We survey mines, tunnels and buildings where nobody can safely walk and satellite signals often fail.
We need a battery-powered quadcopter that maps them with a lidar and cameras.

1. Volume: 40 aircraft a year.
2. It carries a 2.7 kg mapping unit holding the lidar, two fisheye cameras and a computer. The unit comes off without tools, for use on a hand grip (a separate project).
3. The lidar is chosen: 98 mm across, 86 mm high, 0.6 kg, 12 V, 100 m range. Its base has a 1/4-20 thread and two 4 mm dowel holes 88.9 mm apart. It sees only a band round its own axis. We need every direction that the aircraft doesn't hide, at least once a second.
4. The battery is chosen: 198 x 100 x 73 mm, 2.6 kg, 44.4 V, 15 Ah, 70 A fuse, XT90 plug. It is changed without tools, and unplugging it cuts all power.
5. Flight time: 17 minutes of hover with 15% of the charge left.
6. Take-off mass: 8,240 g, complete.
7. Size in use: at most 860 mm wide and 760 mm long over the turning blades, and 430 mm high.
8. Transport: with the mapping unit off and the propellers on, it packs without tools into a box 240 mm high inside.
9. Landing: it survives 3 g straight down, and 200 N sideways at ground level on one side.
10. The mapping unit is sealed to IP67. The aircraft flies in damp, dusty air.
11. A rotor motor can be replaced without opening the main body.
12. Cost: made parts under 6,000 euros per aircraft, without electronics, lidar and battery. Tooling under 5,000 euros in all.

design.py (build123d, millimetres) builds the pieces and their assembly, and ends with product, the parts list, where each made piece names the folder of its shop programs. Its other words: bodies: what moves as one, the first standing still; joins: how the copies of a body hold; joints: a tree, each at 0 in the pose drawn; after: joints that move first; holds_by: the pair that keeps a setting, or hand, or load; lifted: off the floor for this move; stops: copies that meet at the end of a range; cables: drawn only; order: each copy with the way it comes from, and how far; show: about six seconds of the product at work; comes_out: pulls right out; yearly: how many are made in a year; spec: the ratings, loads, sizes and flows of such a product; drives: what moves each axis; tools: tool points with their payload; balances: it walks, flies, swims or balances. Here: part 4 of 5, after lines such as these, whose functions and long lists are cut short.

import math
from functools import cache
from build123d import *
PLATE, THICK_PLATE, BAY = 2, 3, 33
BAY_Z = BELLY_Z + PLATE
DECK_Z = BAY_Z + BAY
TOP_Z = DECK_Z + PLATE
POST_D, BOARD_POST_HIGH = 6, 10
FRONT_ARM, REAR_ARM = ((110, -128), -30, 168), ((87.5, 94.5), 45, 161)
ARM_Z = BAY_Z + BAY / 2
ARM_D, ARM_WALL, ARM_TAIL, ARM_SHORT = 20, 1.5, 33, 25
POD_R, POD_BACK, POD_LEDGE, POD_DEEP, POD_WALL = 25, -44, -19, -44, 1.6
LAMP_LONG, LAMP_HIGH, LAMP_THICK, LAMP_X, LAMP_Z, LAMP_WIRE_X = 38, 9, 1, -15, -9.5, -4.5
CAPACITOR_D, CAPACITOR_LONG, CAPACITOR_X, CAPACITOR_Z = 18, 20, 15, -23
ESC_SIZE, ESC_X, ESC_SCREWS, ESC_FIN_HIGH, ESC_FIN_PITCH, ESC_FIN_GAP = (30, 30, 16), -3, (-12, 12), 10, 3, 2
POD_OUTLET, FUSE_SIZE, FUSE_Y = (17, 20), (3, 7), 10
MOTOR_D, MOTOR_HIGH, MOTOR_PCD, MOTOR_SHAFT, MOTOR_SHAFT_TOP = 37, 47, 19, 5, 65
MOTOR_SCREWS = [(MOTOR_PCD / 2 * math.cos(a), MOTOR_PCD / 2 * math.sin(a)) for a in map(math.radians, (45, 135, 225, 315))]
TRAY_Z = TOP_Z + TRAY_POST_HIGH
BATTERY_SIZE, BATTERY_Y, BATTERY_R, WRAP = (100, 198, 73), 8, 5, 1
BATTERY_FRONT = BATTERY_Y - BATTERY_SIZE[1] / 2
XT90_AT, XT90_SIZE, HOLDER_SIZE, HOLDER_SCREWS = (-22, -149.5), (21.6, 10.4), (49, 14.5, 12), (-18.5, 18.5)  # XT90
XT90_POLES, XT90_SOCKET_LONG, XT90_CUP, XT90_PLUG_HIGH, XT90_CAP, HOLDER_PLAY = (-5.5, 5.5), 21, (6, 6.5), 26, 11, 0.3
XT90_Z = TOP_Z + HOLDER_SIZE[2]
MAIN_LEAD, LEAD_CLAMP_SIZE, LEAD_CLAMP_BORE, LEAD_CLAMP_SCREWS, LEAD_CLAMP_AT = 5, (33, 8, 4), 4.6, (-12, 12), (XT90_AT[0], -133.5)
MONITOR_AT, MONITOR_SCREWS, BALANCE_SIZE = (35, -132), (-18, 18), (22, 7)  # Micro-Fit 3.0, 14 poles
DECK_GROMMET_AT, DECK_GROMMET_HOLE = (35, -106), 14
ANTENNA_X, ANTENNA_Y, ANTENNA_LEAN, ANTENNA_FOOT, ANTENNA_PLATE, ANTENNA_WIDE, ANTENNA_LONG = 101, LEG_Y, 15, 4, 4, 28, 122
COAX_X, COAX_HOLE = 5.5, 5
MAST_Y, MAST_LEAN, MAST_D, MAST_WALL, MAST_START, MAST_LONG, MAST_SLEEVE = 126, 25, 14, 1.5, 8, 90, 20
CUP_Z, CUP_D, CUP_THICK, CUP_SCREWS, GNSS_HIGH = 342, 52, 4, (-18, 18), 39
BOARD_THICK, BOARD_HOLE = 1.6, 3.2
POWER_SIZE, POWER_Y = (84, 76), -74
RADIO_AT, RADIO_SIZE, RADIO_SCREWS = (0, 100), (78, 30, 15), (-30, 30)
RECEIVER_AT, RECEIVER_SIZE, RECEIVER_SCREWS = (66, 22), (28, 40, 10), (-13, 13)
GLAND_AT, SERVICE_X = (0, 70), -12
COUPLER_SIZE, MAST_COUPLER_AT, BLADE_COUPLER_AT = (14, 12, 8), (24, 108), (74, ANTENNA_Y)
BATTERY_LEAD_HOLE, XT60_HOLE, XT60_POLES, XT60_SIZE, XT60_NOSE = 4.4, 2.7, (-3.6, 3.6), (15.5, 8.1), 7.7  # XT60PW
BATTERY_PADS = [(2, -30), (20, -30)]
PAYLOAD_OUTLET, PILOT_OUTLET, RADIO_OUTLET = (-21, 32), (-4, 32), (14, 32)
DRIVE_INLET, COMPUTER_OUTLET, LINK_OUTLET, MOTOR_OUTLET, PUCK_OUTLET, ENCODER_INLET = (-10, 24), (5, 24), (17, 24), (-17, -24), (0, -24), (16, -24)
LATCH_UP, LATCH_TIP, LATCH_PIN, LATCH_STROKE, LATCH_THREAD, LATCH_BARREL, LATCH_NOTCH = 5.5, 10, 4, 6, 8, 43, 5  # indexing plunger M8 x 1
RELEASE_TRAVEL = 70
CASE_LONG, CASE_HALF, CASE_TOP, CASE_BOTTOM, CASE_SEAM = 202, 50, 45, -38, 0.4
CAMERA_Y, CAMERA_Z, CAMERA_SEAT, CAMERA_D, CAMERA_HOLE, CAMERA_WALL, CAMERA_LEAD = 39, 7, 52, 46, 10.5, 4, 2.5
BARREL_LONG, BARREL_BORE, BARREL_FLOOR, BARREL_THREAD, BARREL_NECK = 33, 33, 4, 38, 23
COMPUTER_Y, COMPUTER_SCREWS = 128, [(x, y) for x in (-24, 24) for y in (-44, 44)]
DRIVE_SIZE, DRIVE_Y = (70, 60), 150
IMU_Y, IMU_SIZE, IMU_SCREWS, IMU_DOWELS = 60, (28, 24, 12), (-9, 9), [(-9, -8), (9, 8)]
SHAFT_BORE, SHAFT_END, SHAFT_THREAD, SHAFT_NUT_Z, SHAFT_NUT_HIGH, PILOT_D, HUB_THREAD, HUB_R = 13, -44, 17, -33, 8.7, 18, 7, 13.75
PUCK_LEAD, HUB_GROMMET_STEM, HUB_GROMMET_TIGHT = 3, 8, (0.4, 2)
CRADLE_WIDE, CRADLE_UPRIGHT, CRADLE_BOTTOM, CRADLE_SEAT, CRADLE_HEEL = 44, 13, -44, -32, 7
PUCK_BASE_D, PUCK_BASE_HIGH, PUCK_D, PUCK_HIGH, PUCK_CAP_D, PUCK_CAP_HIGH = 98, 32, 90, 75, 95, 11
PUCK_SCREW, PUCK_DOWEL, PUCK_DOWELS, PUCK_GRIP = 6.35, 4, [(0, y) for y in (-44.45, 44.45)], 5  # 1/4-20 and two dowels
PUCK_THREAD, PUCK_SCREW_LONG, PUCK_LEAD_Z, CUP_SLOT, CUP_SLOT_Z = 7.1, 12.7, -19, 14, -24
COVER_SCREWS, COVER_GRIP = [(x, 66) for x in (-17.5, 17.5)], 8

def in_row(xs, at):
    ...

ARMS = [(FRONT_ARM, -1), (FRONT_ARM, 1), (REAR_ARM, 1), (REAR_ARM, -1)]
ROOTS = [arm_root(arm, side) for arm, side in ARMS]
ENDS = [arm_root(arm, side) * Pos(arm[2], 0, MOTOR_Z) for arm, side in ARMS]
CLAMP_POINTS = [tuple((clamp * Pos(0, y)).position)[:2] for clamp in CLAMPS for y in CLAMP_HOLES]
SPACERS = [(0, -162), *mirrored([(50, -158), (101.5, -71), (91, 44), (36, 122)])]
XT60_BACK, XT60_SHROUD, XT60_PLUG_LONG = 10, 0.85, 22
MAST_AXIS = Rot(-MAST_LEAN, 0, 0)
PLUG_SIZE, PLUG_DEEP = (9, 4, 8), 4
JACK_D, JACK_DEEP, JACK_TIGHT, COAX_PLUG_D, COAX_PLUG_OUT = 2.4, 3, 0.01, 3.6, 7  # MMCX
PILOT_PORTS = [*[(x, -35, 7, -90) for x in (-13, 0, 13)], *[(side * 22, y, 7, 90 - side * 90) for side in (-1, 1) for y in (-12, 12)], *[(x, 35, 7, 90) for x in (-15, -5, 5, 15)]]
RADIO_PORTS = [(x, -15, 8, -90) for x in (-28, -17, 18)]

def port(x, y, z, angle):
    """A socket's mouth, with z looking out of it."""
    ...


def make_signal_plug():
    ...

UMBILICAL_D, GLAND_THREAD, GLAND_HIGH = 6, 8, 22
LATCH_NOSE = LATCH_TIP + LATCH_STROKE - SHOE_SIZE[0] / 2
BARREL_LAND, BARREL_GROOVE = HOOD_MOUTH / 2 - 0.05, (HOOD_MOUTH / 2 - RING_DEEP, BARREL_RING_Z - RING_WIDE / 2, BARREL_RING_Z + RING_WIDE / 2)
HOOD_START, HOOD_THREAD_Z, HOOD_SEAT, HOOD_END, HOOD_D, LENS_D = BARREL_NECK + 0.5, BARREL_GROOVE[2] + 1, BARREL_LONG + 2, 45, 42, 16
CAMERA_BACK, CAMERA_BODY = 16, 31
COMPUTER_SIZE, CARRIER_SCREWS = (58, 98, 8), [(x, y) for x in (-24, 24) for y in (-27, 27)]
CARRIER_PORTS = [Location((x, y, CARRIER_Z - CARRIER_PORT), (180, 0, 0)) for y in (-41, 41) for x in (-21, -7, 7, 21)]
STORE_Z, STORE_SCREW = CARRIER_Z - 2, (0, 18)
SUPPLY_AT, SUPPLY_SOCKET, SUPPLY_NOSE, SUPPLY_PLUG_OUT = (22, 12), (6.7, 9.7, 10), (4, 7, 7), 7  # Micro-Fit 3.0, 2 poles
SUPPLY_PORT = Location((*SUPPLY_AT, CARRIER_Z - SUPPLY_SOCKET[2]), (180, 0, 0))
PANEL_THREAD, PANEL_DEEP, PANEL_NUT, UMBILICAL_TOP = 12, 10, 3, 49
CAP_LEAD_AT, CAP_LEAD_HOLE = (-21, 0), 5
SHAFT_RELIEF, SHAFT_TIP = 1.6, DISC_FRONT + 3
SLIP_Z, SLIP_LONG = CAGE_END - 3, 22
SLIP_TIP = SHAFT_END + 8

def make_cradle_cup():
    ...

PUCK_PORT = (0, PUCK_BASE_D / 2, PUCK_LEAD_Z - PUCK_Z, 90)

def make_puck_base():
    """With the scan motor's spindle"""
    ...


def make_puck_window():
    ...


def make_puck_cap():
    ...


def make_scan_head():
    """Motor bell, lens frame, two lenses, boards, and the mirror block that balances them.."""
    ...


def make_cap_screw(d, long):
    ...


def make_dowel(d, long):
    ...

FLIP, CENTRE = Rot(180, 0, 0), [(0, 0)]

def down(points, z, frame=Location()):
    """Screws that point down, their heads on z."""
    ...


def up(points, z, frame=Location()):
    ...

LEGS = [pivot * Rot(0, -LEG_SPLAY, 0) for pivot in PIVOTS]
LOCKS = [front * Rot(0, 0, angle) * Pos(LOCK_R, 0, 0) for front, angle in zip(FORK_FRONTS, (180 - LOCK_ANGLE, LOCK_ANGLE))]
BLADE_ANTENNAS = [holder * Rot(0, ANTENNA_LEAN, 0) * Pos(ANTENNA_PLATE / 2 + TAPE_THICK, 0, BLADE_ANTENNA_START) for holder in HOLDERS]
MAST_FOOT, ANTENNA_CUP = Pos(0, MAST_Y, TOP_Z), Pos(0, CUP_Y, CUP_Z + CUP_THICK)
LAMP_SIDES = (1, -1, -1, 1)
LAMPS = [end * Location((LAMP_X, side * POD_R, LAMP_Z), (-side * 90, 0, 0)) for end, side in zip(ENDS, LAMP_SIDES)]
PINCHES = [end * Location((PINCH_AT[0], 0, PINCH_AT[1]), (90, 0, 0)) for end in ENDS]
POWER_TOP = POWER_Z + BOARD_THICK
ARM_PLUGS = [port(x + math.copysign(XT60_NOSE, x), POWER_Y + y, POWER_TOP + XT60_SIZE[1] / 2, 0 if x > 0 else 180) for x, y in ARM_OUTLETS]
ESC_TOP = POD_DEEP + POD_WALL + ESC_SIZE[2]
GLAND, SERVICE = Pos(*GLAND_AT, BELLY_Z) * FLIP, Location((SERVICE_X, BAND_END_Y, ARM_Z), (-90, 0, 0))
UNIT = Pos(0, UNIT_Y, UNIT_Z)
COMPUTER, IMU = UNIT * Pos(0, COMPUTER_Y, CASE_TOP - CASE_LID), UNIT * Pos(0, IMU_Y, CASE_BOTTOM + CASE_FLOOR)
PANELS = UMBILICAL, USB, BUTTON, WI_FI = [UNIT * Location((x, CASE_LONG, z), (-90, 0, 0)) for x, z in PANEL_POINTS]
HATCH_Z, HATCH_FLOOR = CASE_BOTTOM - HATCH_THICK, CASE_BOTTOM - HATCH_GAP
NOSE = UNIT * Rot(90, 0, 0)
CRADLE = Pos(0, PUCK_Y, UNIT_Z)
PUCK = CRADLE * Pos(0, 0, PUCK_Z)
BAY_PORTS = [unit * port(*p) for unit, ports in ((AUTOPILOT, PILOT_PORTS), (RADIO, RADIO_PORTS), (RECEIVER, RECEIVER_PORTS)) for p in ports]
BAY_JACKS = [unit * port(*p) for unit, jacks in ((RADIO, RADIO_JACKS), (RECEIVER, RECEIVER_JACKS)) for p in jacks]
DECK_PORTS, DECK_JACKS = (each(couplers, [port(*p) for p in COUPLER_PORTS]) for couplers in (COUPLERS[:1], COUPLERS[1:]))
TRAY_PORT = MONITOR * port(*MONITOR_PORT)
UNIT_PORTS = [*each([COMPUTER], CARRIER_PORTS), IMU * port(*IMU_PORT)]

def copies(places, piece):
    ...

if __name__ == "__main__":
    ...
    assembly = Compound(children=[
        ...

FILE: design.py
        *copies(up(COVER_SCREWS, CRADLE_SEAT - COVER_GRIP, CRADLE), make_cap_screw(3, 12)),  # Cover screw
        CRADLE * Pos(0, 0, CRADLE_SEAT) * make_cradle_cup(),  # Cradle cup-1
        *copies(down(PUCK_DOWELS, CRADLE_SEAT - 9, CRADLE), make_dowel(PUCK_DOWEL, 16)),  # Puck dowel
        CRADLE * Pos(0, 0, CRADLE_SEAT - PUCK_GRIP) * FLIP * make_cap_screw(PUCK_SCREW, PUCK_SCREW_LONG),  # Puck screw-1
        PUCK * make_puck_base(),  # Puck base-1
        PUCK * port(*PUCK_PORT) * make_signal_plug(),  # Puck plug-1
        PUCK * make_scan_head(),  # Scan head-1
        PUCK * make_puck_window(),  # Puck window-1
        PUCK * make_puck_cap(),  # Puck cap-1
    ])


# ---------------------------------------------------------------- The product

CARBON, BLUE, WHITE, BLACK, ANODISED = "#1e1c1e plastic", "#1f56d8 plastic", "#f3f3f1 plastic", "#222124 plastic", "#2e2c30 anodised aluminium"
LAMINATE, ALUMINIUM, STAINLESS = "phenolic laminate", "aluminium 6061-T6", "stainless steel 304"
FRAME_BLACK = "#1e1c1e anodised aluminium"


def made(material, finish, *names):
    return {name: {"folder": name.lower().replace(" ", "_"), "material": material, "finish": finish} for name in names}


def standard(size, *names, **more):
    return {name: {"bought": size, **more} for name in names}


def unit(name, finish, material, grams, **more):
    return {"bought": name, "finish": finish, "material": material, "grams": grams, **more}


def tapped(d, pitch, points, z0, z1, male=False):
    return [{"male": male, "d": d, "pitch": pitch, "from": [x, y, z0], "to": [x, y, z1]} for x, y in points]


def sealing_screw(d, pitch, long, grams):
    return unit(f"self-sealing button head screw M{d} x {long}, O-ring under the head", STAINLESS, STAINLESS, grams, threads=tapped(d, pitch, CENTRE, 0, -long, male=True))


def panel_unit(name, finish, material, grams, more_threads=()):
    return unit(name, finish, material, grams, threads=[*tapped(PANEL_THREAD, 1, CENTRE, 0, -PANEL_DEEP, male=True), *more_threads])


def named(piece, *numbers):
    return [f"{piece}-{n}" for n in numbers]


def run(piece, count, group=0):
    """The copies of one group, where each group has count of them."""
    return named(piece, *range(group * count + 1, (group + 1) * count + 1))


def way(frame, x, y, z):
    return list((frame * Pos(x, y, z)).position - frame.position)


def spot(frame, x=0, y=0, z=0):
    return list((frame * Pos(x, y, z)).position)


MOTOR = "outrunner motor 3130, 300 KV, 12S, 35 A"
TORQUE_MOTOR = "frameless torque motor 50 x 10 with thermistor, 24 V, 0.3 N m"
LIDAR = "puck lidar, 905 nm, 100 m, 12 V 10 W, with its scan motor"
BATTERY = "lithium battery 12S 44.4 V 15 Ah with 70 A slow fuse link for 58 V, protection and thermistor"
STRAP = "hook-and-loop strap 20 x 500"
ENCODER = "absolute magnetic ring encoder, 20 mm bore, 5 V"
SLIP_RING = "capsule slip ring, 12 ways, gigabit Ethernet, 2 A"
PLUNGER = "indexing plunger M8 x 1, 4 mm pin, long barrel, with its spring and knob"

pieces = {
    **made("carbon fibre", CARBON, "Deck", "Bottom plate", "Battery tray", "Front arm", "Rear arm"),
    **made(ALUMINIUM, FRAME_BLACK, "Motor plate", "Payload plate"),
    **made(LAMINATE, CARBON, "Autopilot plate"),
    **made("aluminium 7075-T6", FRAME_BLACK, "Strut", "Skid", "Mast"),
    **made("PA12", WHITE, "Front band", "Motor seat"),
    **made("PA12", BLUE, "Rear band", "Pod", "Antenna holder", "Antenna cup", "Battery stop", "Strut collar"),
    **made("PA12", BLACK, "Tee", "Plug holder", "Mast foot", "Slip ring cage", "Cradle cover"),
    **made(ALUMINIUM, ANODISED, "Spacer", "Board post", "Tray post", "Lower clamp", "Upper clamp", "Leg bracket", "Leg block", "Leg socket", "Leg lever", "Hanger", "Payload shoe",
           "Payload rail", "Lower case", "Upper case", "Hatch", "Nose", "Bearing cap", "Lidar shaft", "Nose disc", "Cradle arm", "Cradle cup"),
    **made("acetal (POM)", "#2e2c30 plastic", "Camera barrel", "Lens hood"),
    **made("brass C360", "brass", "Pivot pin"),
    **made("alloy steel 42CrMo4", "blackened steel", "Lock bolt"),
    **made("rubber EPDM", "black rubber", "Battery pad"),
    **made("rubber EPDM", "#2f7bf0 rubber", "Foot"),
    **made("foam", "black rubber", "Hatch gasket"),
    **made("foam", WHITE, "Antenna tape"),
    **made("silicone", "#2c8f68 rubber", "Case gasket"),
    **made("FR4", "green", "Power board", "Drive board"),
    **made("FR4", "white", "Lamp bar"),
    **made("PA12", WHITE, "Socket stand", "Lead clamp"),
    # Screws without a lock nut are set in threadlocker, which also seals the nose and barrel screws in the case's wall; it is no piece and no join
    **standard("ISO7380 M3x6", "Stop screw", "Monitor screw", "Fitting screw", "Board post screw", "Board screw", "Radio screw", "Slip ring screw", "Carrier screw", "Controller screw",
               "Lever screw", finish=STAINLESS),
    **standard("ISO7380 M3x8", "Belly screw", "Deck screw", "Seat screw", "Motor screw", "Pod nose screw", "Block screw", "Cup screw", "Stand screw", finish=STAINLESS),
    **standard("ISO7380 M3x10", "Shoe screw", "Damper screw", "Hatch screw", finish=STAINLESS),
    **standard("ISO7380 M3x12", "Antenna screw", finish=STAINLESS),
    **standard("ISO7380 M3x14", "Holder screw", finish=STAINLESS),
    **standard("ISO7380 M3x16", "Lead clamp screw", finish=STAINLESS),
    **standard("ISO7380 M3x25", "Clamp screw", "Strut screw", finish=STAINLESS),
    **standard("ISO7380 M5x8", "Post screw", "Tray screw", finish=STAINLESS),
    **standard("ISO10642 M3x16", "Leg screw", finish="blackened steel"),
    **standard("ISO4762 M2x4", "Drive screw"),
    **standard("ISO4762 M2x6", "Cage screw"),
    **standard("ISO4762 M2x8", "Cap screw"),
    **standard("ISO4762 M2x12", "Encoder screw"),
    **standard("ISO4762 M3x12", "Pod tail screw", "Cover screw"),
    **standard("ISO4762 M3x16", "Pinch screw", "Tee screw", "Case screw", "Nose screw", finish="blackened steel"),
    **standard("ISO4762 M3x20", "Hub screw"),
    **standard("ISO10511 M3", "Pinch nut", "Tee nut", "Lead clamp nut", finish="blackened steel"),
    **standard("ISO7040 M5", "Propeller nut", finish="blackened steel"),
    **standard("ISO4035 M12x1.5", "Gland nut"),
    **standard("ISO7089 M5", "Propeller washer", finish="blackened steel"),
    **standard("DIN137 M6", "Lock washer", finish="blackened steel"),
    **standard("DIN6799 5", "Pivot clip", "Lock clip", finish="blackened steel"),
    **standard("ISO2338 2x4", "Encoder key"),
    **standard("ISO2338 2x6", "Cap dowel"),
    **standard("ISO2338 3x6", "Clamp dowel", "Seat dowel", "Sensor dowel"),
    **standard("ISO2338 3x10", "Case dowel"),
    **standard("ISO2338 3x12", "Hub dowel"),
    **standard("ISO2338 3x14", "Rail stop", "Rail key"),
    **standard("ISO2338 4x16", "Puck dowel"),
    **standard("ISO2338 4x24", "Camera dowel"),
    **standard("INSERT M3x4", "Seat insert", "Pod insert", "Stop insert", "Fitting insert", "Stand insert", "Cage insert", "Cover insert"),
    **standard("GLAND M12", "Gland", finish=BLACK),
    **standard("BEARING 6804", "Bearing outer ring", "Bearing inner ring"),
    **standard("ORING 58x1.5", "Nose ring"),
    **standard("ORING 36x1.5", "Barrel ring"),
    **standard("ORING 15.5x1.5", "Lens ring"),
    "Barrel screw": sealing_screw(2.5, 0.45, 8, 0.4),
    "Floor screw": sealing_screw(3, 0.5, 6, 0.5),
    "Computer screw": sealing_screw(3, 0.5, 8, 0.6),
    "Rail screw": sealing_screw(4, 0.7, 10, 1.3),
    "Gasket limiter": unit("spacer ring 3.2 x 5 x 0.8", STAINLESS, STAINLESS, 0.1),
    "Lever washer": unit("wide washer ISO 7093 M3", "blackened steel", "steel", 0.3),
    "Hanger washer": unit("wide washer 3.2 x 15 x 1", STAINLESS, STAINLESS, 1.3),
    "Bearing shim": unit("shim ring DIN 988 26 x 32 x 0.2", "steel", "steel", 0.4),
    "Motor base": unit(MOTOR, BLACK, ALUMINIUM, 16, threads=tapped(3, 0.5, MOTOR_SCREWS, 0, 5)),
    "Motor stator": unit(MOTOR, "steel", "electrical steel M270-35A", 63),
    "Motor winding": unit(MOTOR, "copper", "copper", 37),
    "Motor bearing": unit(MOTOR, "steel", "bearing steel 100Cr6", 2),
    "Motor bell": unit(MOTOR, "#1c1b1d paint", ALUMINIUM, 34),
    "Motor magnets": unit(MOTOR, "chrome", "steel", 28),
    "Motor shaft": unit(MOTOR, "steel", "stainless steel 420", 10, threads=tapped(5, 0.8, CENTRE, MOTOR_SHAFT_TOP, MOTOR_HIGH + 6, male=True)),
    "Anticlockwise propeller": unit("three-blade propeller 12 x 6, anticlockwise", "#2f2c30 plastic", "PA6-GF30", 32),
    "Clockwise propeller": unit("three-blade propeller 12 x 6, clockwise", "#2f2c30 plastic", "PA6-GF30", 32),
    "Speed controller": unit("speed controller 12S 40 A on a finned heat sink", "#3a3a40 paint", ALUMINIUM, 24, threads=tapped(3, 0.5, in_row(ESC_SCREWS, (0, 0)), 0, 6)),
    "Lamp fuse": unit("resettable fuse 0.2 A 60 V, leaded", "#d8b32c plastic", "PA6", 0.2),
    "Capacitor": unit("low-ESR capacitor 680 uF 63 V, 18 x 20", BLACK, ALUMINIUM, 10),
    "Battery cells": unit(BATTERY, "#141315 plastic", "ABS", 2540),
    "Battery wrap": unit(BATTERY, "#9fa2b5 plastic", "PVC", 60),
    "Strap": unit(STRAP, "#1a8fe6 fabric", "fabric", 7, flexible=True),
    "Strap tail": unit(STRAP, "#1d1c1e fabric", "fabric", 2, flexible=True),
    "Strap buckle": unit("steel loop for 20 mm webbing", "steel", STAINLESS, 2),
    "Power socket": unit("XT90 socket with solder cups, 90 A", "#f2d818 plastic", "PA6", 9),
    "Power plug": unit("XT90-S anti-spark plug, 90 A", "#f2d818 plastic", "PA6", 11),
    "Arm socket": unit("XT60PW board socket, 60 A", "#f2d818 plastic", "PA6", 4),
    "Arm plug": unit("XT60 plug with cap, 60 A", "#f2d818 plastic", "PA6", 4),
    "Cell monitor": unit("twelve-cell voltage monitor with Micro-Fit socket", BLACK, "ABS", 9, threads=tapped(3, 0.5, in_row(MONITOR_SCREWS, (0, 0)), 0, -6)),
    "Balance plug": unit("Micro-Fit plug, 14 poles", BLACK, "PA6", 2),
    "Deck grommet": unit("grommet for a 14 mm hole, bore 11", "black rubber", "rubber", 0.5),
    "Camera grommet": unit("slit sealing grommet for a 10.5 mm hole and a 2.5 mm lead", "black rubber", "rubber", 0.6),
    "Cap grommet": unit("sleeve grommet for a 5 mm hole", "black rubber", "rubber", 0.1),
    "Hub grommet": unit("slit sealing plug for a 13 mm bore and a 3 mm lead", "black rubber", "rubber EPDM", 4),
    "Blade antenna": unit("2.4 GHz blade antenna", "#2c2a2d plastic", "ABS", 14),
    "Satellite antenna": unit("helical satellite antenna with compass, 5 V", "#2c2a2d plastic", "ASA", 30, threads=tapped(3, 0.5, in_row(CUP_SCREWS, (0, 0)), 0, 6)),
    "Autopilot": unit("flight controller with inertial sensors and barometer, 5 V 3 W", "#e06a1c plastic", "ABS", 50),
    "Radio": unit("2.4 GHz command and video radio with Ethernet, 12 to 60 V, 4 W", "#3a3a40 paint", ALUMINIUM, 68, threads=tapped(3, 0.5, in_row(RADIO_SCREWS, (0, 0)), 0, 5)),
    "Satellite receiver": unit("RTK satellite receiver, 5 V 1 W", "#8a8d94 paint", ALUMINIUM, 22, threads=tapped(3, 0.5, [(0, y) for y in RECEIVER_SCREWS], 0, 5)),
    "Signal plug": unit("JST-GH plug, keyed", "#ece8dc plastic", "PA6", 0.3),
    "Signal coupler": unit("JST-GH through coupler, self-adhesive", "#ece8dc plastic", "PA6", 1.2),
    "Coax coupler": unit("MMCX through coupler in a self-adhesive holder", BLACK, "PA6", 1.8),
    "Coax plug": unit("MMCX crimp plug, straight", "brass", "brass C360", 0.5),
    "Supply plug": unit("Micro-Fit plug, 2 poles, 5 A, latching", BLACK, "PA6", 0.6),
    "Seam sealant": unit("neutral-cure silicone sealant", "#8a8d94 rubber", "silicone", 0.01),
    "Autopilot damper": unit("hollow damping ball 12 x 10 for 6 mm holes, 30 Shore A", "#2f7bf0 rubber", "silicone", 0.6),
    "Payload damper": unit("half of a two-piece through-bolt isolator 16 x 20, 40 Shore A", "black rubber", "rubber EPDM", 3.5),
    "Latch body": unit(PLUNGER, STAINLESS, STAINLESS, 13, threads=tapped(LATCH_THREAD, 1, CENTRE, 0, LATCH_NOSE, male=True)),
    "Latch pin": unit(PLUNGER, BLACK, STAINLESS, 9),
    "Computer": unit("computer module with Wi-Fi and heat spreader, 15 W", "aluminium", ALUMINIUM, 150,
                     threads=tapped(3, 0.5, COMPUTER_SCREWS, 0, -6.5) + tapped(3, 0.5, CARRIER_SCREWS, -15, -8.5)),
    "Computer carrier": unit("carrier board with two Ethernet, USB, serial, timing and camera ports, 12 V through a 5 A Micro-Fit socket", "#1d6b3a plastic", "FR4", 60, threads=tapped(2, 0.4, [STORE_SCREW], STORE_Z, STORE_Z + 3.6)),
    "Solid-state drive": unit("solid-state drive M.2 2242, 512 GB", BLACK, "FR4", 5),
    "Inertial sensor": unit("inertial measuring unit, 5 V", "#c0281e paint", ALUMINIUM, 15, threads=tapped(3, 0.5, in_row(IMU_SCREWS, (0, 0)), 0, 5)),
    "Umbilical socket": panel_unit("M12 panel socket, 12 poles, IP67", "chrome", "brass C360", 14, tapped(PANEL_THREAD, 1, CENTRE, 11, 4, male=True)),
    "USB socket": panel_unit("USB-C panel socket M12 with cap and lead, IP67", BLACK, "PA6", 4),
    "Start button": panel_unit("push button M12 with status lamp, 5 V, IP67", STAINLESS, STAINLESS, 6),
    "Wi-Fi antenna": panel_unit("Wi-Fi stub antenna, M12 panel mount, IP67", BLACK, "ABS", 7),
    "Panel nut": unit("panel nut M12 x 1", "chrome", "brass C360", 2, threads=tapped(PANEL_THREAD, 1, CENTRE, 0, PANEL_NUT)),
    "Umbilical plug": unit("M12 cable plug, straight, 12 poles, IP67", BLACK, "PA6", 18, threads=tapped(PANEL_THREAD, 1, CENTRE, 5, 11)),
    "Camera": unit("fisheye camera module with a sealed lens and a dowel hole, 5 V 1 W", "#17171b plastic", "glass", 25),
    "Shaft seal": unit("lip seal 35 x 42 x 4", "black rubber", "rubber NBR", 3),
    "Torque stator": unit(TORQUE_MOTOR, "copper", "electrical steel M270-35A", 70),
    "Torque rotor": unit(TORQUE_MOTOR, "steel", "steel", 45),
    "Encoder ring": unit(ENCODER, "steel", "steel", 12),
    "Encoder head": unit(ENCODER, "#1d6b3a plastic", "FR4", 2),
    "Shaft nut": unit("self-locking shaft nut GUK, M17 x 1, 28 x 8.7", "steel", "steel", 20, threads=tapped(SHAFT_THREAD, 1, CENTRE, SHAFT_NUT_Z, SHAFT_NUT_Z - SHAFT_NUT_HIGH)),
    "Slip ring": unit(SLIP_RING, BLACK, "ABS", 16),
    "Slip ring rotor": unit(SLIP_RING, "brass", "ABS", 5),
    "Slip ring coupling": unit("silicone sleeve 9.7 x 13.3 x 8", "black rubber", "silicone", 0.5),
    "Puck screw": unit("socket cap screw 1/4-20 x 1/2", STAINLESS, STAINLESS, 5, threads=tapped(PUCK_SCREW, 1.27, CENTRE, 0, -PUCK_SCREW_LONG, male=True)),
    "Puck plug": unit("sealed plug, 8 poles, keyed", BLACK, "PA6", 1),
    "Puck base": unit(LIDAR, "aluminium", ALUMINIUM, 230, threads=tapped(PUCK_SCREW, 1.27, CENTRE, 0, PUCK_THREAD)),
    "Scan head": unit(LIDAR, "#8a8d94 paint", ALUMINIUM, 260),
    "Puck window": unit(LIDAR, "#353236 plastic", "PC", 35),
    "Puck cap": unit(LIDAR, ANODISED, ALUMINIUM, 65),
}
pieces["Camera barrel"]["threads"] = tapped(BARREL_THREAD, 1, CENTRE, BARREL_GROOVE[2], BARREL_LONG, male=True)
pieces["Lens hood"]["threads"] = tapped(BARREL_THREAD, 1, CENTRE, HOOD_THREAD_Z, HOOD_SEAT - 2)
pieces["Lidar shaft"]["threads"] = tapped(SHAFT_THREAD, 1, CENTRE, SHAFT_END, SHAFT_NUT_Z + 1 - SHAFT_RELIEF, male=True)

ROTOR_NAMES = ["front right rotor", "front left rotor", "rear left rotor", "rear right rotor"]
ARM_NAMES = [*named("Front arm", 1, 2), *named("Rear arm", 1, 2)]
PROP_NAMES = [f"{hand} propeller-{n}" for n in (1, 2) for hand in ("Anticlockwise", "Clockwise")]
ROTOR_HANDS = (1, -1, 1, -1)
LEG_NAMES = ["right leg", "left leg"]
SIGNAL_PLUGS, COAX_PLUGS = run("Signal plug", len(BAY_PORTS + UNIT_PORTS + DECK_PORTS) + 1), run("Coax plug", len(BAY_JACKS + DECK_JACKS))

BAY_PLUGS, UNIT_PLUGS = SIGNAL_PLUGS[:len(BAY_PORTS)] + COAX_PLUGS[:len(BAY_JACKS)], SIGNAL_PLUGS[len(BAY_PORTS):][:len(UNIT_PORTS)]
DECK_PLUGS, TRAY_PLUG = SIGNAL_PLUGS[-1 - len(DECK_PORTS):-1] + COAX_PLUGS[len(BAY_JACKS):], SIGNAL_PLUGS[-1]
COUPLER_NAMES = ["Signal coupler-1", *run("Coax coupler", 3)]
PANEL_NAMES = ["Umbilical socket-1", "USB socket-2", "Start button-1", "Wi-Fi antenna-1"]


def ones(*names, n=1):
    return [f"{name}-{n}" for name in names]


def runs(counts, group=0):
    return [copy for piece, count in counts.items() for copy in run(piece, count, group)]


bodies = {
    "frame": ["Bottom plate-1"],
    **{name: [PROP_NAMES[k], *ones("Motor bell", "Motor magnets", "Motor shaft", "Propeller washer", "Propeller nut", n=k + 1)] for k, name in enumerate(ROTOR_NAMES)},
    **{name: [*ones("Leg socket", "Strut", "Strut screw", "Strut collar", "Tee", "Skid", n=k + 1), *runs({"Tee screw": 2, "Tee nut": 2, "Foot": 2}, k)] for k, name in enumerate(LEG_NAMES)},
    **{f"{name} lock": ones("Lock bolt", "Lock clip", "Leg lever", "Lever washer", "Lever screw", n=k + 1) for k, name in enumerate(LEG_NAMES)},
    "payload latch": ["Latch pin-1"],
    "mapping unit": [
        *ones("Upper case", "Lower case", "Case gasket", "Hatch", "Hatch gasket", "Payload rail", "Rail key", "Computer", "Computer carrier", "Solid-state drive", "Drive screw", "Drive board",
              "Supply plug", "Inertial sensor", "Umbilical plug", "Nose", "Nose ring", "Shaft seal", "Bearing shim", "Torque stator", "Bearing cap", "Cap grommet", "Encoder head", "Slip ring cage", "Slip ring"),
        *runs({"Gasket limiter": 8, "Case screw": 8, "Case dowel": 2, "Hatch screw": 6, "Rail screw": 2, "Carrier screw": 4, "Computer screw": 4, "Sensor dowel": 2, "Floor screw": 6,
               "Camera barrel": 2, "Barrel screw": 6, "Camera grommet": 2, "Camera": 2, "Lens hood": 2, "Nose screw": 4, "Bearing outer ring": 2, "Cap screw": 4, "Cap dowel": 3,
               "Encoder screw": 2, "Cage screw": 2, "Cage insert": 2, "Slip ring screw": 2, "Camera dowel": 2, "Barrel ring": 2, "Lens ring": 2, "Seam sealant": 2}),
        *runs({"Board post": 4, "Board screw": 4}, 1), *PANEL_NAMES, *named("Panel nut", 2, 3, 4, 5), *UNIT_PLUGS],
    "cradle": [
        *ones("Lidar shaft", "Torque rotor", "Encoder ring", "Encoder key", "Shaft nut", "Slip ring rotor", "Slip ring coupling", "Nose disc", "Cradle arm", "Hub dowel", "Hub grommet",
              "Cradle cover", "Cradle cup", "Puck screw", "Puck plug", "Puck base", "Puck window", "Puck cap"),
        *runs({"Bearing inner ring": 2, "Hub screw": 4, "Cover insert": 2, "Cover screw": 2, "Puck dowel": 2})],
    "scan head": ["Scan head-1"],
}

joins = [
    *[[f"Clamp dowel-{n}", f"Upper clamp-{n}", "press"] for n in range(1, 9)],
    *[[arm, clamp, "clamp"] for k, arm in enumerate(ARM_NAMES) for clamp in (*run("Upper clamp", 2, k), *run("Lower clamp", 2, k), f"Motor seat-{k + 1}")],
    *[[f"Seat dowel-{n}", f"Motor seat-{n}", "glue"] for n in range(1, 5)],
    *[[insert, f"Motor seat-{k + 1}", "press"] for k in range(4) for insert in run("Seat insert", 2, k)],
    *[[insert, f"Pod-{k + 1}", "press"] for k in range(4) for insert in run("Pod insert", 4, k)],
    *[[f"{piece}-{n}", f"Pod-{n}", "glue"] for n in range(1, 5) for piece in ("Capacitor", "Lamp bar")],
    *[[f"Lamp fuse-{n}", f"Speed controller-{n}", "solder"] for n in range(1, 5)],
    *[[f"Arm socket-{n}", "Power board-1", "solder"] for n in range(1, 5)],
    *[[f"{tube}-{n}", f"Tee-{n}", "clamp"] for n in (1, 2) for tube in ("Strut", "Skid")],
    *[[f"Strut collar-{n}", f"Strut-{n}", "glue"] for n in (1, 2)],
    *[[foot, f"Skid-{k + 1}", "press"] for k in range(2) for foot in run("Foot", 2, k)],
    *[[insert, "Battery stop-1", "press"] for insert in run("Stop insert", 2)],
    *[[insert, host, "press"] for k, host in enumerate(("Plug holder-1", "Mast foot-1")) for insert in run("Fitting insert", 2, k)],
    *[[insert, "Socket stand-1", "press"] for insert in run("Stand insert", 2)], ["Power socket-1", "Socket stand-1", "glue"],
    *[[f"Antenna tape-{n}", f"{piece}-{n}", "glue"] for n in (1, 2) for piece in ("Antenna holder", "Blade antenna")],
    ["Mast-1", "Mast foot-1", "glue"], ["Mast-1", "Antenna cup-1", "glue"], ["Battery pad-1", "Battery tray-1", "glue"],
    *[[strap, "Battery wrap-1", "tie"] for strap in run("Strap", 2)],
    ["Autopilot-1", "Autopilot plate-1", "glue"], *[[coupler, "Deck-1", "glue"] for coupler in COUPLER_NAMES],
    ["Power plug-1", "Power socket-1", "press"], ["Balance plug-1", "Cell monitor-1", "press"], ["Puck plug-1", "Puck base-1", "press"], ["Supply plug-1", "Computer carrier-1", "press"],
    *[[f"Arm plug-{n}", f"Arm socket-{n}", "press"] for n in range(1, 5)],
    *[[plug, host, "press"] for plug, host in zip(SIGNAL_PLUGS, [*["Autopilot-1"] * len(PILOT_PORTS), *["Radio-1"] * len(RADIO_PORTS), "Satellite receiver-1",
                                                                 *["Computer carrier-1"] * len(CARRIER_PORTS), "Inertial sensor-1", *[COUPLER_NAMES[0]] * 2, "Cell monitor-1"])],
    *[[plug, host, "press"] for plug, host in zip(COAX_PLUGS, ["Radio-1", "Radio-1", "Satellite receiver-1", *sorted(COUPLER_NAMES[1:] * 2)])],
    *[[f"Camera dowel-{n}", host, "press"] for n in (1, 2) for host in ("Upper case-1", f"Camera barrel-{n}")],
    *[[sealant, case, "glue"] for sealant in run("Seam sealant", 2) for case in ones("Lower case", "Upper case")],
    *[[dowel, "Lower case-1", "press"] for dowel in runs({"Case dowel": 2, "Sensor dowel": 2})],
    ["Shaft seal-1", "Nose-1", "press"], ["Bearing outer ring-1", "Nose-1", "press"],
    *[[ring, "Lidar shaft-1", "press"] for ring in run("Bearing inner ring", 2)],
    ["Torque stator-1", "Nose-1", "glue"], ["Torque rotor-1", "Lidar shaft-1", "glue"], ["Encoder key-1", "Lidar shaft-1", "glue"], ["Hub dowel-1", "Lidar shaft-1", "press"],
    *[[dowel, "Bearing cap-1", "glue"] for dowel in run("Cap dowel", 3)],
    ["Cap grommet-1", "Bearing cap-1", "press"], ["Hub grommet-1", "Lidar shaft-1", "press"],
    *[[insert, "Slip ring cage-1", "press"] for insert in run("Cage insert", 2)],
    *[[insert, "Cradle cover-1", "press"] for insert in run("Cover insert", 2)],
    ["Slip ring coupling-1", "Lidar shaft-1", "press"], ["Slip ring rotor-1", "Slip ring coupling-1", "press"],
    *[[dowel, "Cradle arm-1", "press"] for dowel in run("Puck dowel", 2)], ["Rail stop-1", "Payload shoe-1", "press"], ["Rail key-1", "Payload rail-1", "press"],
]


def lead(d, finish, corners, body="frame"):
    """A cable that runs straight between the corners and rounds each one."""
    points = [Vector(*corner) for corner in corners]
    steps = [b - a for a, b in zip(points, points[1:])]
    ways = [step.normalized() for step in steps]
    turns = [0, *[math.tan(math.radians(a.get_angle(b)) / 2) for a, b in zip(ways, ways[1:])], 0]
    room = [step.length / max(turns[k] + turns[k + 1], 0.01) for k, step in enumerate(steps)]
    through = [(points[0], ways[0])]
    for k in range(1, len(points) - 1):
        back = min(3.6 * d, room[k - 1], room[k]) * turns[k]
        through += [(points[k] - ways[k - 1] * back, ways[k - 1]), (points[k] + ways[k] * back, ways[k])]
    through.append((points[-1], ways[-1]))
    kept = [step for step, after in zip(through, [*through[1:], None]) if not after or (after[0] - step[0]).length > 0.3]
    return {"d": d, "finish": finish, "through": [[body, list(p), list(w)] for p, w in kept]}


def loop(d, finish, *steps):
    return {"d": d, "finish": finish, "through": [["frame", list(p), list(w)] for p, w in steps]}


def local(frame, *points):
    return [spot(frame, *p) for p in points]


RED, DARK, GREY, ETHERNET = "#e0231c rubber", "black rubber", "#8a8d94 rubber", "#2f7bf0 rubber"
DRIVE_TOP, PLUG_TOP = HATCH_FLOOR + BOARD_POST_HIGH + BOARD_THICK, TOP_Z + HOLDER_SIZE[2] + XT90_PLUG_HIGH
PLUS_X, MINUS_X = (XT90_AT[0] + x for x in XT90_POLES)
PLUG_OUT, PANEL_Y = PLUG_SIZE[2] - PLUG_DEEP, CASE_LONG - PANEL_DEEP


def on_power(x, y, up=0):
    return x, POWER_Y + y, POWER_TOP + up


def plugged(n, out=0):
    return spot(BAY_PORTS[n], z=PLUG_OUT + out)


def from_plug(socket, out):
    return local(socket, (0, 0, PLUG_OUT), (0, 0, PLUG_OUT + out))


def from_jack(socket, out):
    return local(socket, (0, 0, COAX_PLUG_OUT), (0, 0, COAX_PLUG_OUT + out))


def down_mast(x):
    """From the satellite antenna to the level of the couplers."""
    under = (PLATE + COUPLER_SIZE[2] / 2) / math.cos(math.radians(MAST_LEAN))
    return [spot(ANTENNA_CUP, x), spot(MAST_FOOT * MAST_AXIS, x, 0, -under), (x, MAST_COUPLER_AT[1], DECK_Z - COUPLER_SIZE[2] / 2)]


def main_lead(finish, x, pad, rise_y, knee, crest):
    """Straight down from its solder cup, aft through the clamp, and in an arch upright into its hole."""
    low = BAY_Z + LEAD_CLAMP_SIZE[2]
    return lead(MAIN_LEAD, finish, [(x, XT90_AT[1], XT90_Z - XT90_SOCKET_LONG - XT90_CUP[1]), (x, XT90_AT[1], low), (x, rise_y, low), knee, on_power(*pad, crest), on_power(*pad)])


def from_gland(x, y, up):
    """The umbilical's cores part above the gland."""
    return [spot(GLAND, x, -y, -GLAND_THREAD - z) for z in (0, up)]


def from_drive(outlet):
    return local(UNIT, *[(outlet[0], DRIVE_Y + outlet[1], DRIVE_TOP + z) for z in (0, 15)])


def to_drive(outlet, turn_y, high):
    """A loop lies over the drive board, so that the hatch comes down by 50 mm with every lead plugged."""
    return local(UNIT, *[(outlet[0], turn_y, z) for z in (high, DRIVE_TOP + 15)]) + from_drive(outlet)[::-1]


def to_carrier(n, under=10):
    return [spot(UNIT_PORTS[n], z=PLUG_OUT + z) for z in (under, 0)]


def inner(d, finish, *parts):
    return lead(d, finish, [corner for part in parts for corner in part], body="mapping unit")


def pair(corners):
    """A red and a black core, side by side."""
    return [lead(1.6, finish, [(x + side, y, z + 0.9 * side * (0 < k < len(corners) - 1)) for k, (x, y, z) in enumerate(corners)]) for finish, side in ((RED, -1.2), (DARK, 1.2))]


# Every lead into a pod lies in a loop there, so that the pod comes down by 50 mm; y looks toward the lamp, and the last corner stands over the terminal
POD_SUPPLY = {-2: [(-18, -2, -3.7), (-6, -13, -8), (12, -4, -7), (2, 23, -9), (-14, 7, -20)], 2: [(-12, 2, -3.7), (-9, -17, -15), (12, -16, -18), (14, 23, -17), (-9, 12, -16)]}
POD_SIGNAL = [(-22, -5.3, -1.4), (-11, -17, -9), (21, -8, -6), (19, 18, -16), (-13, 0, -8)]
POD_PHASES = [[(14, -3, -17), (3, -19, -5), (-13, -24, -17), (-22, -5, -6), (-2, 1, -18)], [(14, 0, -10), (-3, -20, -24), (-21, -21, -16), (-23, -3, -17), (1, -2, -19)],
              [(14, 3, -7), (-3, -10, -24), (-12, -25, -25), (-18, -3, -7), (4, -5, -21)]]


def arm_leads(k):
    """Supply and signal through the tube; phases, capacitor and lamp inside the pod."""
    (arm, side), root, end, lamp, plug = ARMS[k], ROOTS[k], ENDS[k], LAMP_SIDES[k], ARM_PLUGS[k]
    leads, rear = [], arm is REAR_ARM

    def in_pod(start, corners):
        return local(end, *[(x, lamp * y, z) for x, y, z in (start, *corners, (*corners[-1][:2], ESC_TOP))])

    for finish, pole, across in zip((DARK, RED), XT60_POLES, (-2, 2)):
        if rear:
            way_in = [spot(plug, pole, 0, XT60_PLUG_LONG + 15 - side * across), (side * 72 - across, -10, ARM_Z), spot(root, -ARM_TAIL - 27 - 0.7 * side * across, across, ARM_Z)]
        else:
            way_in = [spot(plug, pole, 0, XT60_PLUG_LONG + 7), spot(root, -ARM_TAIL - 2, across, ARM_Z)]
        corners = POD_SUPPLY[lamp * across]
        leads.append(lead(3, finish, [spot(plug, pole, 0, XT60_PLUG_LONG), *way_in, spot(root, 0, across, ARM_Z), *in_pod((-60, *corners[0][1:]), corners)]))
    signal, across = (3, 5, 6, 4)[k], lamp * POD_SIGNAL[0][1]
    way_in = [(side * 36, 56, ARM_Z + 3)] if rear else [(side * 33, -22, ARM_Z + 10), (side * 50, -80, ARM_Z + 10)]
    leads.append(lead(1.6, GREY, [plugged(signal), plugged(signal, 7), *way_in, spot(root, -ARM_TAIL - 10, across, ARM_Z + 3), spot(root, 0, across, ARM_Z),
                                  *in_pod((-60, *POD_SIGNAL[0][1:]), POD_SIGNAL)]))
    leads += [lead(2.4, DARK, in_pod((*corners[0][:2], 0), corners)) for corners in POD_PHASES]
    leads += [lead(1, finish, local(end, (CAPACITOR_X, y, CAPACITOR_Z), (10, y, CAPACITOR_Z), (10, y, ESC_TOP))) for finish, y in ((RED, -6), (DARK, 6))]
    return [*leads, lead(1.8, RED, local(end, (LAMP_WIRE_X, lamp * FUSE_Y, ESC_TOP + FUSE_SIZE[1]), (LAMP_WIRE_X, lamp * FUSE_Y, LAMP_Z), (LAMP_WIRE_X, lamp * POD_R, LAMP_Z)))]


def blade_leads(k, side):
    """From a blade antenna to its coupler, with a loop between the leg blocks that lets its holder lift by 45 mm; then to the radio."""
    x, (inboard, outboard) = side * (ANTENNA_X + COAX_X + 1), DECK_JACKS[2 * k + 2:][:2]
    plug, turn = from_jack(outboard, 6.5)
    slack = [(side * x, y, z) for x, y, z in ((52, 2, 242), (90, 8, 242), (84, 34, 242), (42, 32, 242), (50, 76, 240))]
    return [lead(1.8, DARK, [(x, ANTENNA_Y, TOP_Z + 8.5), (x, ANTENNA_Y, BAY_Z + 3), (turn[0], ANTENNA_Y, BAY_Z + 3), turn, plug]),
            lead(1.8, DARK, [*from_jack(inboard, 8), *slack, *from_jack(BAY_JACKS[k], 8)[::-1]])]


UMBILICAL_LOOP = lead(UMBILICAL_D, DARK, [spot(UMBILICAL, z=UMBILICAL_TOP), spot(UMBILICAL, z=UMBILICAL_TOP + 21), (-8, 158, 171), (*GLAND_AT, 171),
                                         spot(GLAND, z=GLAND_HIGH), spot(GLAND, z=-GLAND_THREAD)])
UMBILICAL_LOOP["through"][0][0] = "mapping unit"

# Supply rails
#   44.4 V, 45 A in hover, 51 A on a low pack, 110 A for two seconds at most: battery, with its 70 A fuse link > XT90 plug, 90 A (the isolator; there is no stop button) >
#     10 AWG > power board, with its shunt
#   44.4 V, 14 A in front and 8.5 A behind in hover, 34 A peak, four times: power board > XT60 plug > 16 AWG pair in each arm > speed controller and capacitor > three phase leads > rotor motor
#   44.4 V, 0.2 A, fused, four times: speed controller's input > lamp fuse > lamp bar
#   44.4 V, 0.5 A, fused: power board > radio > two blade antennas (coax)
#   5 V, 2 A, fused: power board > flight controller > compass on the mast, and satellite receiver > satellite antenna (coax)
#   24 V, 3 A, fused: power board > umbilical (two pairs of poles) > drive board > torque motor (three phases, limited to 1.4 A and less as its thermistor warms),
#     12 V to the computer (1.5 A, on a 5 A plug of its own) and through the slip ring to the puck, 5 V to the encoder; computer > 5 V to cameras, inertial sensor and the start button's lamp
# Signals
#   flight controller > each speed controller, radio, receiver, compass, cell monitor, USB socket in the rear band
# umbilical: flight controller > computer (serial, and the receiver's second pulse); computer > radio (Ethernet
#   computer > cameras, inertial sensor, puck (Ethernet), drive board (serial), USB socket, start button, Wi-Fi antenna
#   timing: the computer's second pulse > inertial sensor, and drive board > encoder's time stamp and, through the slip ring, the puck
# A lead of several cores is drawn as one cable, and the small plugs on the two boards' sockets aren't drawn
cables = [
    loop(6, RED, ((-39, BATTERY_FRONT + WRAP, 327), (0.6, -0.7, -0.4)), ((-18, -106, 325), (0.9, -0.4, 0.3)), ((-1, -137, 340), (-0.1, -1, 0)),
         ((-15, -158, 329), (-0.6, -0.3, -0.7)), ((PLUS_X, -151, 300), (0, 0.3, -1)), ((PLUS_X, XT90_AT[1], PLUG_TOP), (0, 0, -1))),
    loop(6, DARK, ((39, BATTERY_FRONT + WRAP, 326), (0, -1, 0.2)), ((34, -138, 338), (-0.4, -0.9, 0.05)), ((6, -159, 330), (-0.85, -0.1, -0.5)),
         ((MINUS_X + 1, -151, 301), (-0.15, 0.2, -1)), ((MINUS_X, XT90_AT[1], PLUG_TOP), (0, 0, -1))),
    *[loop(1.5, DARK, ((-12 + 1.2 * j, BATTERY_FRONT + WRAP, 286), (0.1, -0.7, 0.7)), ((4 + 0.9 * j, -112 + 0.9 * j, 302), (0.7, -0.7, 0.1)),
           ((28 + 1.6 * j, -129, 293 + j), (0.6, -0.3, -0.7)), ((MONITOR_AT[0] + 2.5 * j, MONITOR_AT[1], TRAY_Z + 14), (0, 0, -1))) for j in range(-3, 4)],
    main_lead(RED, PLUS_X, BATTERY_PADS[0], -120, (-26, -112, 238), 18.5),
    main_lead(DARK, MINUS_X, BATTERY_PADS[1], -115, (-5, -116, 236), 23.5),
    *[cable for k in range(4) for cable in arm_leads(k)],
    *pair([on_power(*PILOT_OUTLET), on_power(*PILOT_OUTLET, 8), plugged(0, 7), plugged(0)]),
    *pair([on_power(*RADIO_OUTLET), on_power(*RADIO_OUTLET, 18), (-28, 0, 243), (-28, 54, 243), plugged(11, 14), plugged(11)]),
    *pair([plugged(2), plugged(2, 9), (56, -36, 241), (62, -22, 224), plugged(14, 12), plugged(14)]),
    lead(2, GREY, [plugged(7), plugged(7, 8), plugged(12, 8), plugged(12)]),
    lead(2, GREY, [plugged(8), plugged(8, 8), (-7, 84, 235), spot(SERVICE, z=-PANEL_DEEP - 10), spot(SERVICE, z=-PANEL_DEEP)]),
    # Each lead to the deck or the tray parts at a plug there and has a loop in the bay: the deck lifts by 100 mm, is unplugged and laid aside
    lead(2, GREY, [*from_plug(TRAY_PORT, DECK_GROMMET_AT[1] - spot(TRAY_PORT, z=PLUG_OUT)[1]), (*DECK_GROMMET_AT, 240), (35, -86, 241), (-26, -86, 241), (-26, -64, 241), (0, -60, 239),
                   plugged(1, 10), plugged(1)]),
    lead(2, GREY, [*down_mast(-1.4), spot(DECK_PORTS[0], z=PLUG_OUT)]),
    lead(2, GREY, [*from_plug(DECK_PORTS[1], 8), (-43, 92, 241), (33, 92, 241), (33, 76, 241), (5, 76, 240), plugged(9, 6), plugged(9)]),
    lead(2.5, DARK, [*down_mast(1.2), spot(DECK_JACKS[0], z=COAX_PLUG_OUT)]),
    lead(2.5, DARK, [*from_jack(DECK_JACKS[1], 10), (44, 86, 238), (40, 14, 236), (40, 14, 218), (40, 58, 218), *from_jack(BAY_JACKS[2], 9)[::-1]]),
    *blade_leads(0, -1), *blade_leads(1, 1),
    UMBILICAL_LOOP,
    lead(3, RED, [*from_gland(-1.4, 0, 23), (-35, 60, 242), (-35, 0, 242), on_power(*PAYLOAD_OUTLET, 18), on_power(*PAYLOAD_OUTLET)]),
    lead(2, GREY, [*from_gland(1.4, -1.2, 13), plugged(10, 9), plugged(10)]),
    lead(2, ETHERNET, [*from_gland(1.4, 1.2, 9), (14, 62, 225), plugged(13, 11), plugged(13)]),
    inner(3, RED, local(UNIT, (DRIVE_INLET[0], PANEL_Y, 8)), to_drive(DRIVE_INLET, 140, 6)),
    inner(3, RED, from_drive(COMPUTER_OUTLET), local(UNIT, (6, 112, -12), (28, 112, -12)), local(COMPUTER * SUPPLY_PORT, (0, 0, SUPPLY_PLUG_OUT + 14), (0, 0, SUPPLY_PLUG_OUT))),
    inner(2, GREY, from_drive(LINK_OUTLET), local(UNIT, (33, 160, -12), (33, 128, -10), (33, 128, 6)), to_carrier(7)),
    inner(2, ETHERNET, local(UNIT, (-12, PANEL_Y, 13), (-7, 180, 9)), to_carrier(5, 7)),
    inner(2, GREY, local(USB, (0, 0, -PANEL_DEEP), (0, 0, -PANEL_DEEP - 8)), local(UNIT, (-21, 184, 7)), to_carrier(4)),
    inner(2, GREY, local(BUTTON, (0, 0, -PANEL_DEEP), (0, 0, -PANEL_DEEP - 8)), to_carrier(6, 8)),
    inner(1.2, DARK, local(WI_FI, (0, 0, -PANEL_DEEP), (0, 0, -39))),
    *[inner(CAMERA_LEAD, GREY, local(UNIT, *[(side * x, y, z) for x, y, z in ((CAMERA_SEAT + CAMERA_BACK, CAMERA_Y, CAMERA_Z), (35, CAMERA_Y, CAMERA_Z), (35, 68, CAMERA_Z))]), to_carrier(n))
      for side, n in ((-1, 0), (1, 3))],
    inner(2.5, RED, local(UNIT, (CAP_LEAD_AT[0], 17, 0), (CAP_LEAD_AT[0], 70, 0)), to_drive(MOTOR_OUTLET, 152, 3)),
    inner(2, GREY, local(UNIT, (25, 34, 0), (25, 70, 0)), to_drive(ENCODER_INLET, 152, 1)),
    inner(2.5, ETHERNET, local(UNIT, (4, SLIP_LONG - SLIP_Z, 4)), to_carrier(2, 12)),
    inner(2, RED, local(UNIT, (0, SLIP_LONG - SLIP_Z, -4)), to_drive(PUCK_OUTLET, 152, 1)),
    inner(2, GREY, local(UNIT_PORTS[8], (0, 0, PLUG_OUT), (0, 0, PLUG_OUT + 11)), to_carrier(1, 16)),
    lead(PUCK_LEAD, DARK, [spot(NOSE, z=SLIP_TIP), *local(CRADLE, (0, 64, 0), (18, 64, 0), (18, 62, PUCK_LEAD_Z), (0, 62, PUCK_LEAD_Z), (0, PUCK_BASE_D / 2 + PLUG_OUT, PUCK_LEAD_Z))], body="cradle"),
]

ABOVE, BELOW, AHEAD, BEHIND = [0, 0, 1], [0, 0, -1], [0, -1, 0], [0, 1, 0]


def put(names, side=None, travel=40):
    names = [names] if isinstance(names, str) else names
    return {"put": names, "from": side, "travel": travel} if side else {"put": names}


def group(name, steps, side, travel):
    return [{"group": name, "steps": steps}, put("@" + name, side, travel)]


def arm_steps(k):
    n, end = k + 1, ENDS[k]
    outward, pinch = way(end, 1, 0, 0), way(PINCHES[k], 0, 0, 1)
    motor = [*[f"Motor {piece}-{n}" for piece in ("base", "stator", "winding", "bell", "magnets", "shaft")], *run("Motor bearing", 2, k)]
    return group(f"arm {n}", [
        put(ARM_NAMES[k]), *group(f"seat {n}", [put(f"Motor seat-{n}"), put(run("Seat insert", 2, k), BELOW)], outward, 30),
        put(f"Seat dowel-{n}", ABOVE), put(f"Pinch screw-{n}", pinch), put(f"Pinch nut-{n}", [-v for v in pinch]),
        *group(f"motor {n}", [put(motor), put(f"Motor plate-{n}", BELOW), put(run("Motor screw", 4, k), BELOW)], outward, 50),
        put(run("Seat screw", 2, k), BELOW),
        *group(f"pod {n}", [put(f"Pod-{n}"), put(run("Pod insert", 4, k), ABOVE), put(f"Speed controller-{n}", ABOVE, 50), put(run("Controller screw", 2, k), BELOW),
                            put(f"Lamp fuse-{n}", ABOVE), put(f"Capacitor-{n}", outward), put(f"Lamp bar-{n}", way(LAMPS[k], 0, 0, 1))], BELOW, 50),
        put(run("Pod nose screw", 2, k) + run("Pod tail screw", 2, k), ABOVE)], outward, 60)


def leg_steps(k):
    n, foot, out = k + 1, way(LEGS[k], 0, 0, -1), way(LEGS[k], 1, 0, 0)
    first, second = (BEHIND, AHEAD) if k == 0 else (AHEAD, BEHIND)
    return [*group(f"leg {n}", [
        put(f"Leg socket-{n}"), put(f"Strut-{n}", foot), put(f"Strut screw-{n}", out), put(f"Strut collar-{n}", foot, 140), put(f"Tee-{n}", foot), put(f"Skid-{n}", AHEAD, 200),
        put(run("Tee screw", 2, k), out), put(run("Tee nut", 2, k), [-v for v in out]), put(f"Foot-{2 * n - 1}", first), put(f"Foot-{2 * n}", second)], foot, 40),
        put(f"Pivot pin-{n}", AHEAD), put(f"Pivot clip-{n}", BELOW, 12),
        *group(f"lock {n}", [put(f"Lock bolt-{n}"), put(f"Leg lever-{n}", BEHIND), put(f"Lever washer-{n}", BEHIND), put(f"Lever screw-{n}", BEHIND)], BEHIND, 30),
        put(f"Lock washer-{n}", AHEAD, 10), put(f"Lock clip-{n}", way(LOCKS[k], 1, 0, 0), 6)]


deck_steps = [
    put("Deck-1"), put("Deck grommet-1", ABOVE, 10),
    *group("holder", [put("Plug holder-1"), put(run("Fitting insert", 2), ABOVE)], ABOVE, 40),
    *group("mast", [put("Mast foot-1"), put(run("Fitting insert", 2, 1), BELOW), put("Mast-1", way(MAST_AXIS, 0, 0, 1)),
                    *group("cup", [put("Antenna cup-1"), put("Satellite antenna-1", ABOVE), put(run("Cup screw", 2), BELOW)], way(MAST_AXIS, 0, 0, 1), 40)], ABOVE, 20),
    put(runs({"Holder screw": 2, "Fitting screw": 2}), BELOW), put(run("Tray post", 4), ABOVE), put(run("Post screw", 4), BELOW),
    put(COUPLER_NAMES, BELOW), *[put(plug, way(socket, 0, 0, 1), 6) for plug, socket in zip(DECK_PLUGS, DECK_PORTS + DECK_JACKS)]]

drive_steps = [
    put("Nose-1"), put(["Bearing outer ring-1", "Bearing inner ring-1"], BEHIND), put("Lidar shaft-1", AHEAD, 60), put("Shaft seal-1", AHEAD),
    put(["Torque stator-1", "Torque rotor-1"], BEHIND, 50),
    put(["Bearing outer ring-2", "Bearing inner ring-2"], BEHIND),
    *group("cap", [put("Bearing cap-1"), put("Bearing shim-1", AHEAD), put("Cap grommet-1", BEHIND), put(run("Cap dowel", 3), BEHIND)], BEHIND, 30), put(run("Cap screw", 4), BEHIND),
    put("Encoder key-1", ABOVE), put(["Encoder ring-1", "Encoder head-1"], BEHIND), put(run("Encoder screw", 2), BEHIND), put("Shaft nut-1", BEHIND), put("Slip ring coupling-1", BEHIND),
    *group("cage", [put("Slip ring cage-1"), put(run("Cage insert", 2), BEHIND)], BEHIND, 30), put(run("Cage screw", 2), BEHIND),
    put(["Slip ring-1", "Slip ring rotor-1"], BEHIND), put(run("Slip ring screw", 2), BEHIND), put("Nose ring-1", BEHIND, 80)]

lid_steps = [
    put("Upper case-1"), put(PANEL_NAMES, BEHIND), put(named("Panel nut", 2, 3, 4, 5), AHEAD, 15), put("Computer-1", BELOW, 50),
    *group("carrier", [put("Computer carrier-1"), {"put": ["Solid-state drive-1"], "path": [[0, 4, 0], [0, 0, -20]]}, put("Drive screw-1", BELOW)], BELOW, 50),
    put(run("Carrier screw", 4), BELOW), put(run("Computer screw", 4), ABOVE),
    *group("rail", [put("Payload rail-1"), put("Rail key-1", ABOVE)], ABOVE, 20), put(run("Rail screw", 2), BELOW, 50)]

# The sensors go onto the shut case; every lead is then plugged through the hatch, which goes on before the cradle and the puck
unit_steps = [
    put("Lower case-1"), put(runs({"Sensor dowel": 2, "Case dowel": 2}), ABOVE, 50), put("Inertial sensor-1", ABOVE, 50), put(named("Floor screw", 5, 6), BELOW),
    put("Case gasket-1", ABOVE), put(run("Gasket limiter", 8), ABOVE), *group("lid", lid_steps, ABOVE, 40), put(run("Case screw", 8), ABOVE, 60),
    *[{"put": [sealant], "in_place": "poured"} for sealant in run("Seam sealant", 2)],
    *group("lidar drive", drive_steps, AHEAD, 80), put(run("Nose screw", 4), AHEAD),
    *[step for k, side in enumerate(([-1, 0, 0], [1, 0, 0])) for step in (
        put(f"Camera dowel-{k + 1}", side), put(f"Camera grommet-{k + 1}", side), put(f"Camera barrel-{k + 1}", side), put(run("Barrel screw", 3, k), side),
        put(f"Barrel ring-{k + 1}", side, 15), put(f"Camera-{k + 1}", side), *group(f"hood {k + 1}", [put(f"Lens hood-{k + 1}"), put(f"Lens ring-{k + 1}", side, 10)], side, 40))],
    put([*UNIT_PLUGS[:-1], "Supply plug-1"], BELOW, 70), {"put": UNIT_PLUGS[-1:], "path": [[0, 20, 0], [0, 0, -20]]},
    *group("hatch", [put("Hatch-1"), put("Hatch gasket-1", ABOVE), put(run("Board post", 4, 1), ABOVE), put(run("Floor screw", 4), BELOW), put("Drive board-1", ABOVE),
                     put(run("Board screw", 4, 1), ABOVE)], BELOW, 50), put(run("Hatch screw", 6), BELOW),
    put("Hub dowel-1", AHEAD), put("Nose disc-1", AHEAD), put("Cradle arm-1", AHEAD), put(run("Hub screw", 4), AHEAD), put("Hub grommet-1", AHEAD, 20),
    put(run("Puck dowel", 2), ABOVE), put("Cradle cup-1", ABOVE, 60), put(["Puck base-1", "Puck window-1", "Puck cap-1", "Scan head-1"], ABOVE, 60), put("Puck screw-1", BELOW),
    {"put": ["Puck plug-1"], "path": [[0, 10, 0], [0, 0, 50]]},
    *group("cover", [put("Cradle cover-1"), put(run("Cover insert", 2), BELOW)], ABOVE, 90), put(run("Cover screw", 2), BELOW)]

mount_steps = [
    put("Payload shoe-1"), put("Rail stop-1", ABOVE), put(["Latch body-1", "Latch pin-1"], [1, 0, 0], 20), put("Payload plate-1", ABOVE), put(run("Shoe screw", 4), ABOVE),
    put(run("Hanger", 4), ABOVE), put(run("Damper screw", 4, 1), BELOW), put(run("Payload damper", 4, 1), ABOVE, 50)]

# The leads are laid and soldered as their units go in; they have no steps of their own
order = [
    put("Bottom plate-1"), put("Gland-1", BELOW), put("Gland nut-1", ABOVE), put(run("Leg bracket", 2), BELOW), put(run("Leg block", 4), ABOVE), put(run("Leg screw", 8), BELOW),
    put(run("Spacer", len(SPACERS)) + run("Lower clamp", 8), ABOVE), put(run("Belly screw", len(SPACERS) + len(CLAMP_POINTS)), BELOW),
    put([*run("Board post", 4), *run("Autopilot damper", 4), "Radio-1", "Satellite receiver-1"], ABOVE), put(runs({"Board post screw": 4, "Radio screw": 4}), BELOW),
    *group("payload mount", mount_steps, BELOW, 30), put(run("Payload damper", 4), ABOVE), put(run("Hanger washer", 4), ABOVE), put(run("Damper screw", 4), ABOVE),
    *group("power board", [put("Power board-1"), put(run("Arm socket", 4), ABOVE)], ABOVE, 30), put(run("Board screw", 4), ABOVE),
    *group("stand", [put("Socket stand-1"), put(run("Stand insert", 2), BELOW), put("Power socket-1", ABOVE)], ABOVE, 40), put(run("Stand screw", 2), BELOW),
    put(run("Lead clamp screw", 2), BELOW), put("Lead clamp-1", ABOVE), put("Lead clamp-2", ABOVE), put(run("Lead clamp nut", 2), ABOVE),
    put("Autopilot plate-1", ABOVE), put("Autopilot-1", ABOVE), *[put(plug, way(socket, 0, 0, 1), 8) for plug, socket in zip(BAY_PLUGS, BAY_PORTS + BAY_JACKS)],
    *group("rear band", [put("Rear band-1"), put("USB socket-1", BEHIND), put("Panel nut-1", AHEAD, 15)], ABOVE, 40), put("Front band-1", ABOVE),
    *[step for k in range(4) for step in arm_steps(k)], *[put(f"Arm plug-{k + 1}", way(socket, 0, 0, 1), 9) for k, socket in enumerate(ARM_PLUGS)],
    *[step for n in range(1, 9) for step in group(f"clamp {n}", [put(f"Upper clamp-{n}"), put(f"Clamp dowel-{n}", ABOVE)], ABOVE, 30)],
    *group("deck", deck_steps, ABOVE, 30), put(runs({"Deck screw": len(SPACERS), "Clamp screw": len(CLAMP_POINTS), "Block screw": 4}), ABOVE),
    put(run("Antenna holder", 2), ABOVE), put(run("Antenna screw", 4), ABOVE, 15),
    *[put(f"{piece}-{k + 1}", way(BLADE_ANTENNAS[k], 1, 0, 0)) for k in range(2) for piece in ("Antenna tape", "Blade antenna")],
    *group("tray", [put("Battery tray-1"), put("Battery pad-1", ABOVE), *group("stop", [put("Battery stop-1"), put(run("Stop insert", 2), BELOW)], ABOVE, 20),
                    put(run("Stop screw", 2), BELOW), put("Cell monitor-1", BELOW), put(run("Monitor screw", 2), ABOVE), put(TRAY_PLUG, BEHIND, 8)], ABOVE, 130), put(run("Tray screw", 4), ABOVE),
    *leg_steps(0), *leg_steps(1),
    {"group": "mapping unit", "steps": unit_steps}, {"put": ["@mapping unit"], "path": [[0, -RELEASE_TRAVEL, 0], [0, 0, -20], [0, -250, 0]], "aside": {"Latch pin-1": [LATCH_STROKE, 0, 0]}},
    put("Umbilical plug-1", BEHIND),
    put(["Battery cells-1", "Battery wrap-1"], ABOVE, 120),
    put(run("Strap buckle", 2), [-1, 0, 0], 10), *[{"put": [f"Strap-{n}", f"Strap tail-{n}"], "in_place": "threaded"} for n in (1, 2)],
    put(["Balance plug-1", "Power plug-1"], ABOVE),
    put(PROP_NAMES, ABOVE), put(run("Propeller washer", 4), ABOVE), put(run("Propeller nut", 4), ABOVE),
]

product = {
    "name": "Mapping quadcopter with turning lidar",
    "yearly": 40,
    "pieces": pieces,
    "bodies": bodies,
    "joins": joins,
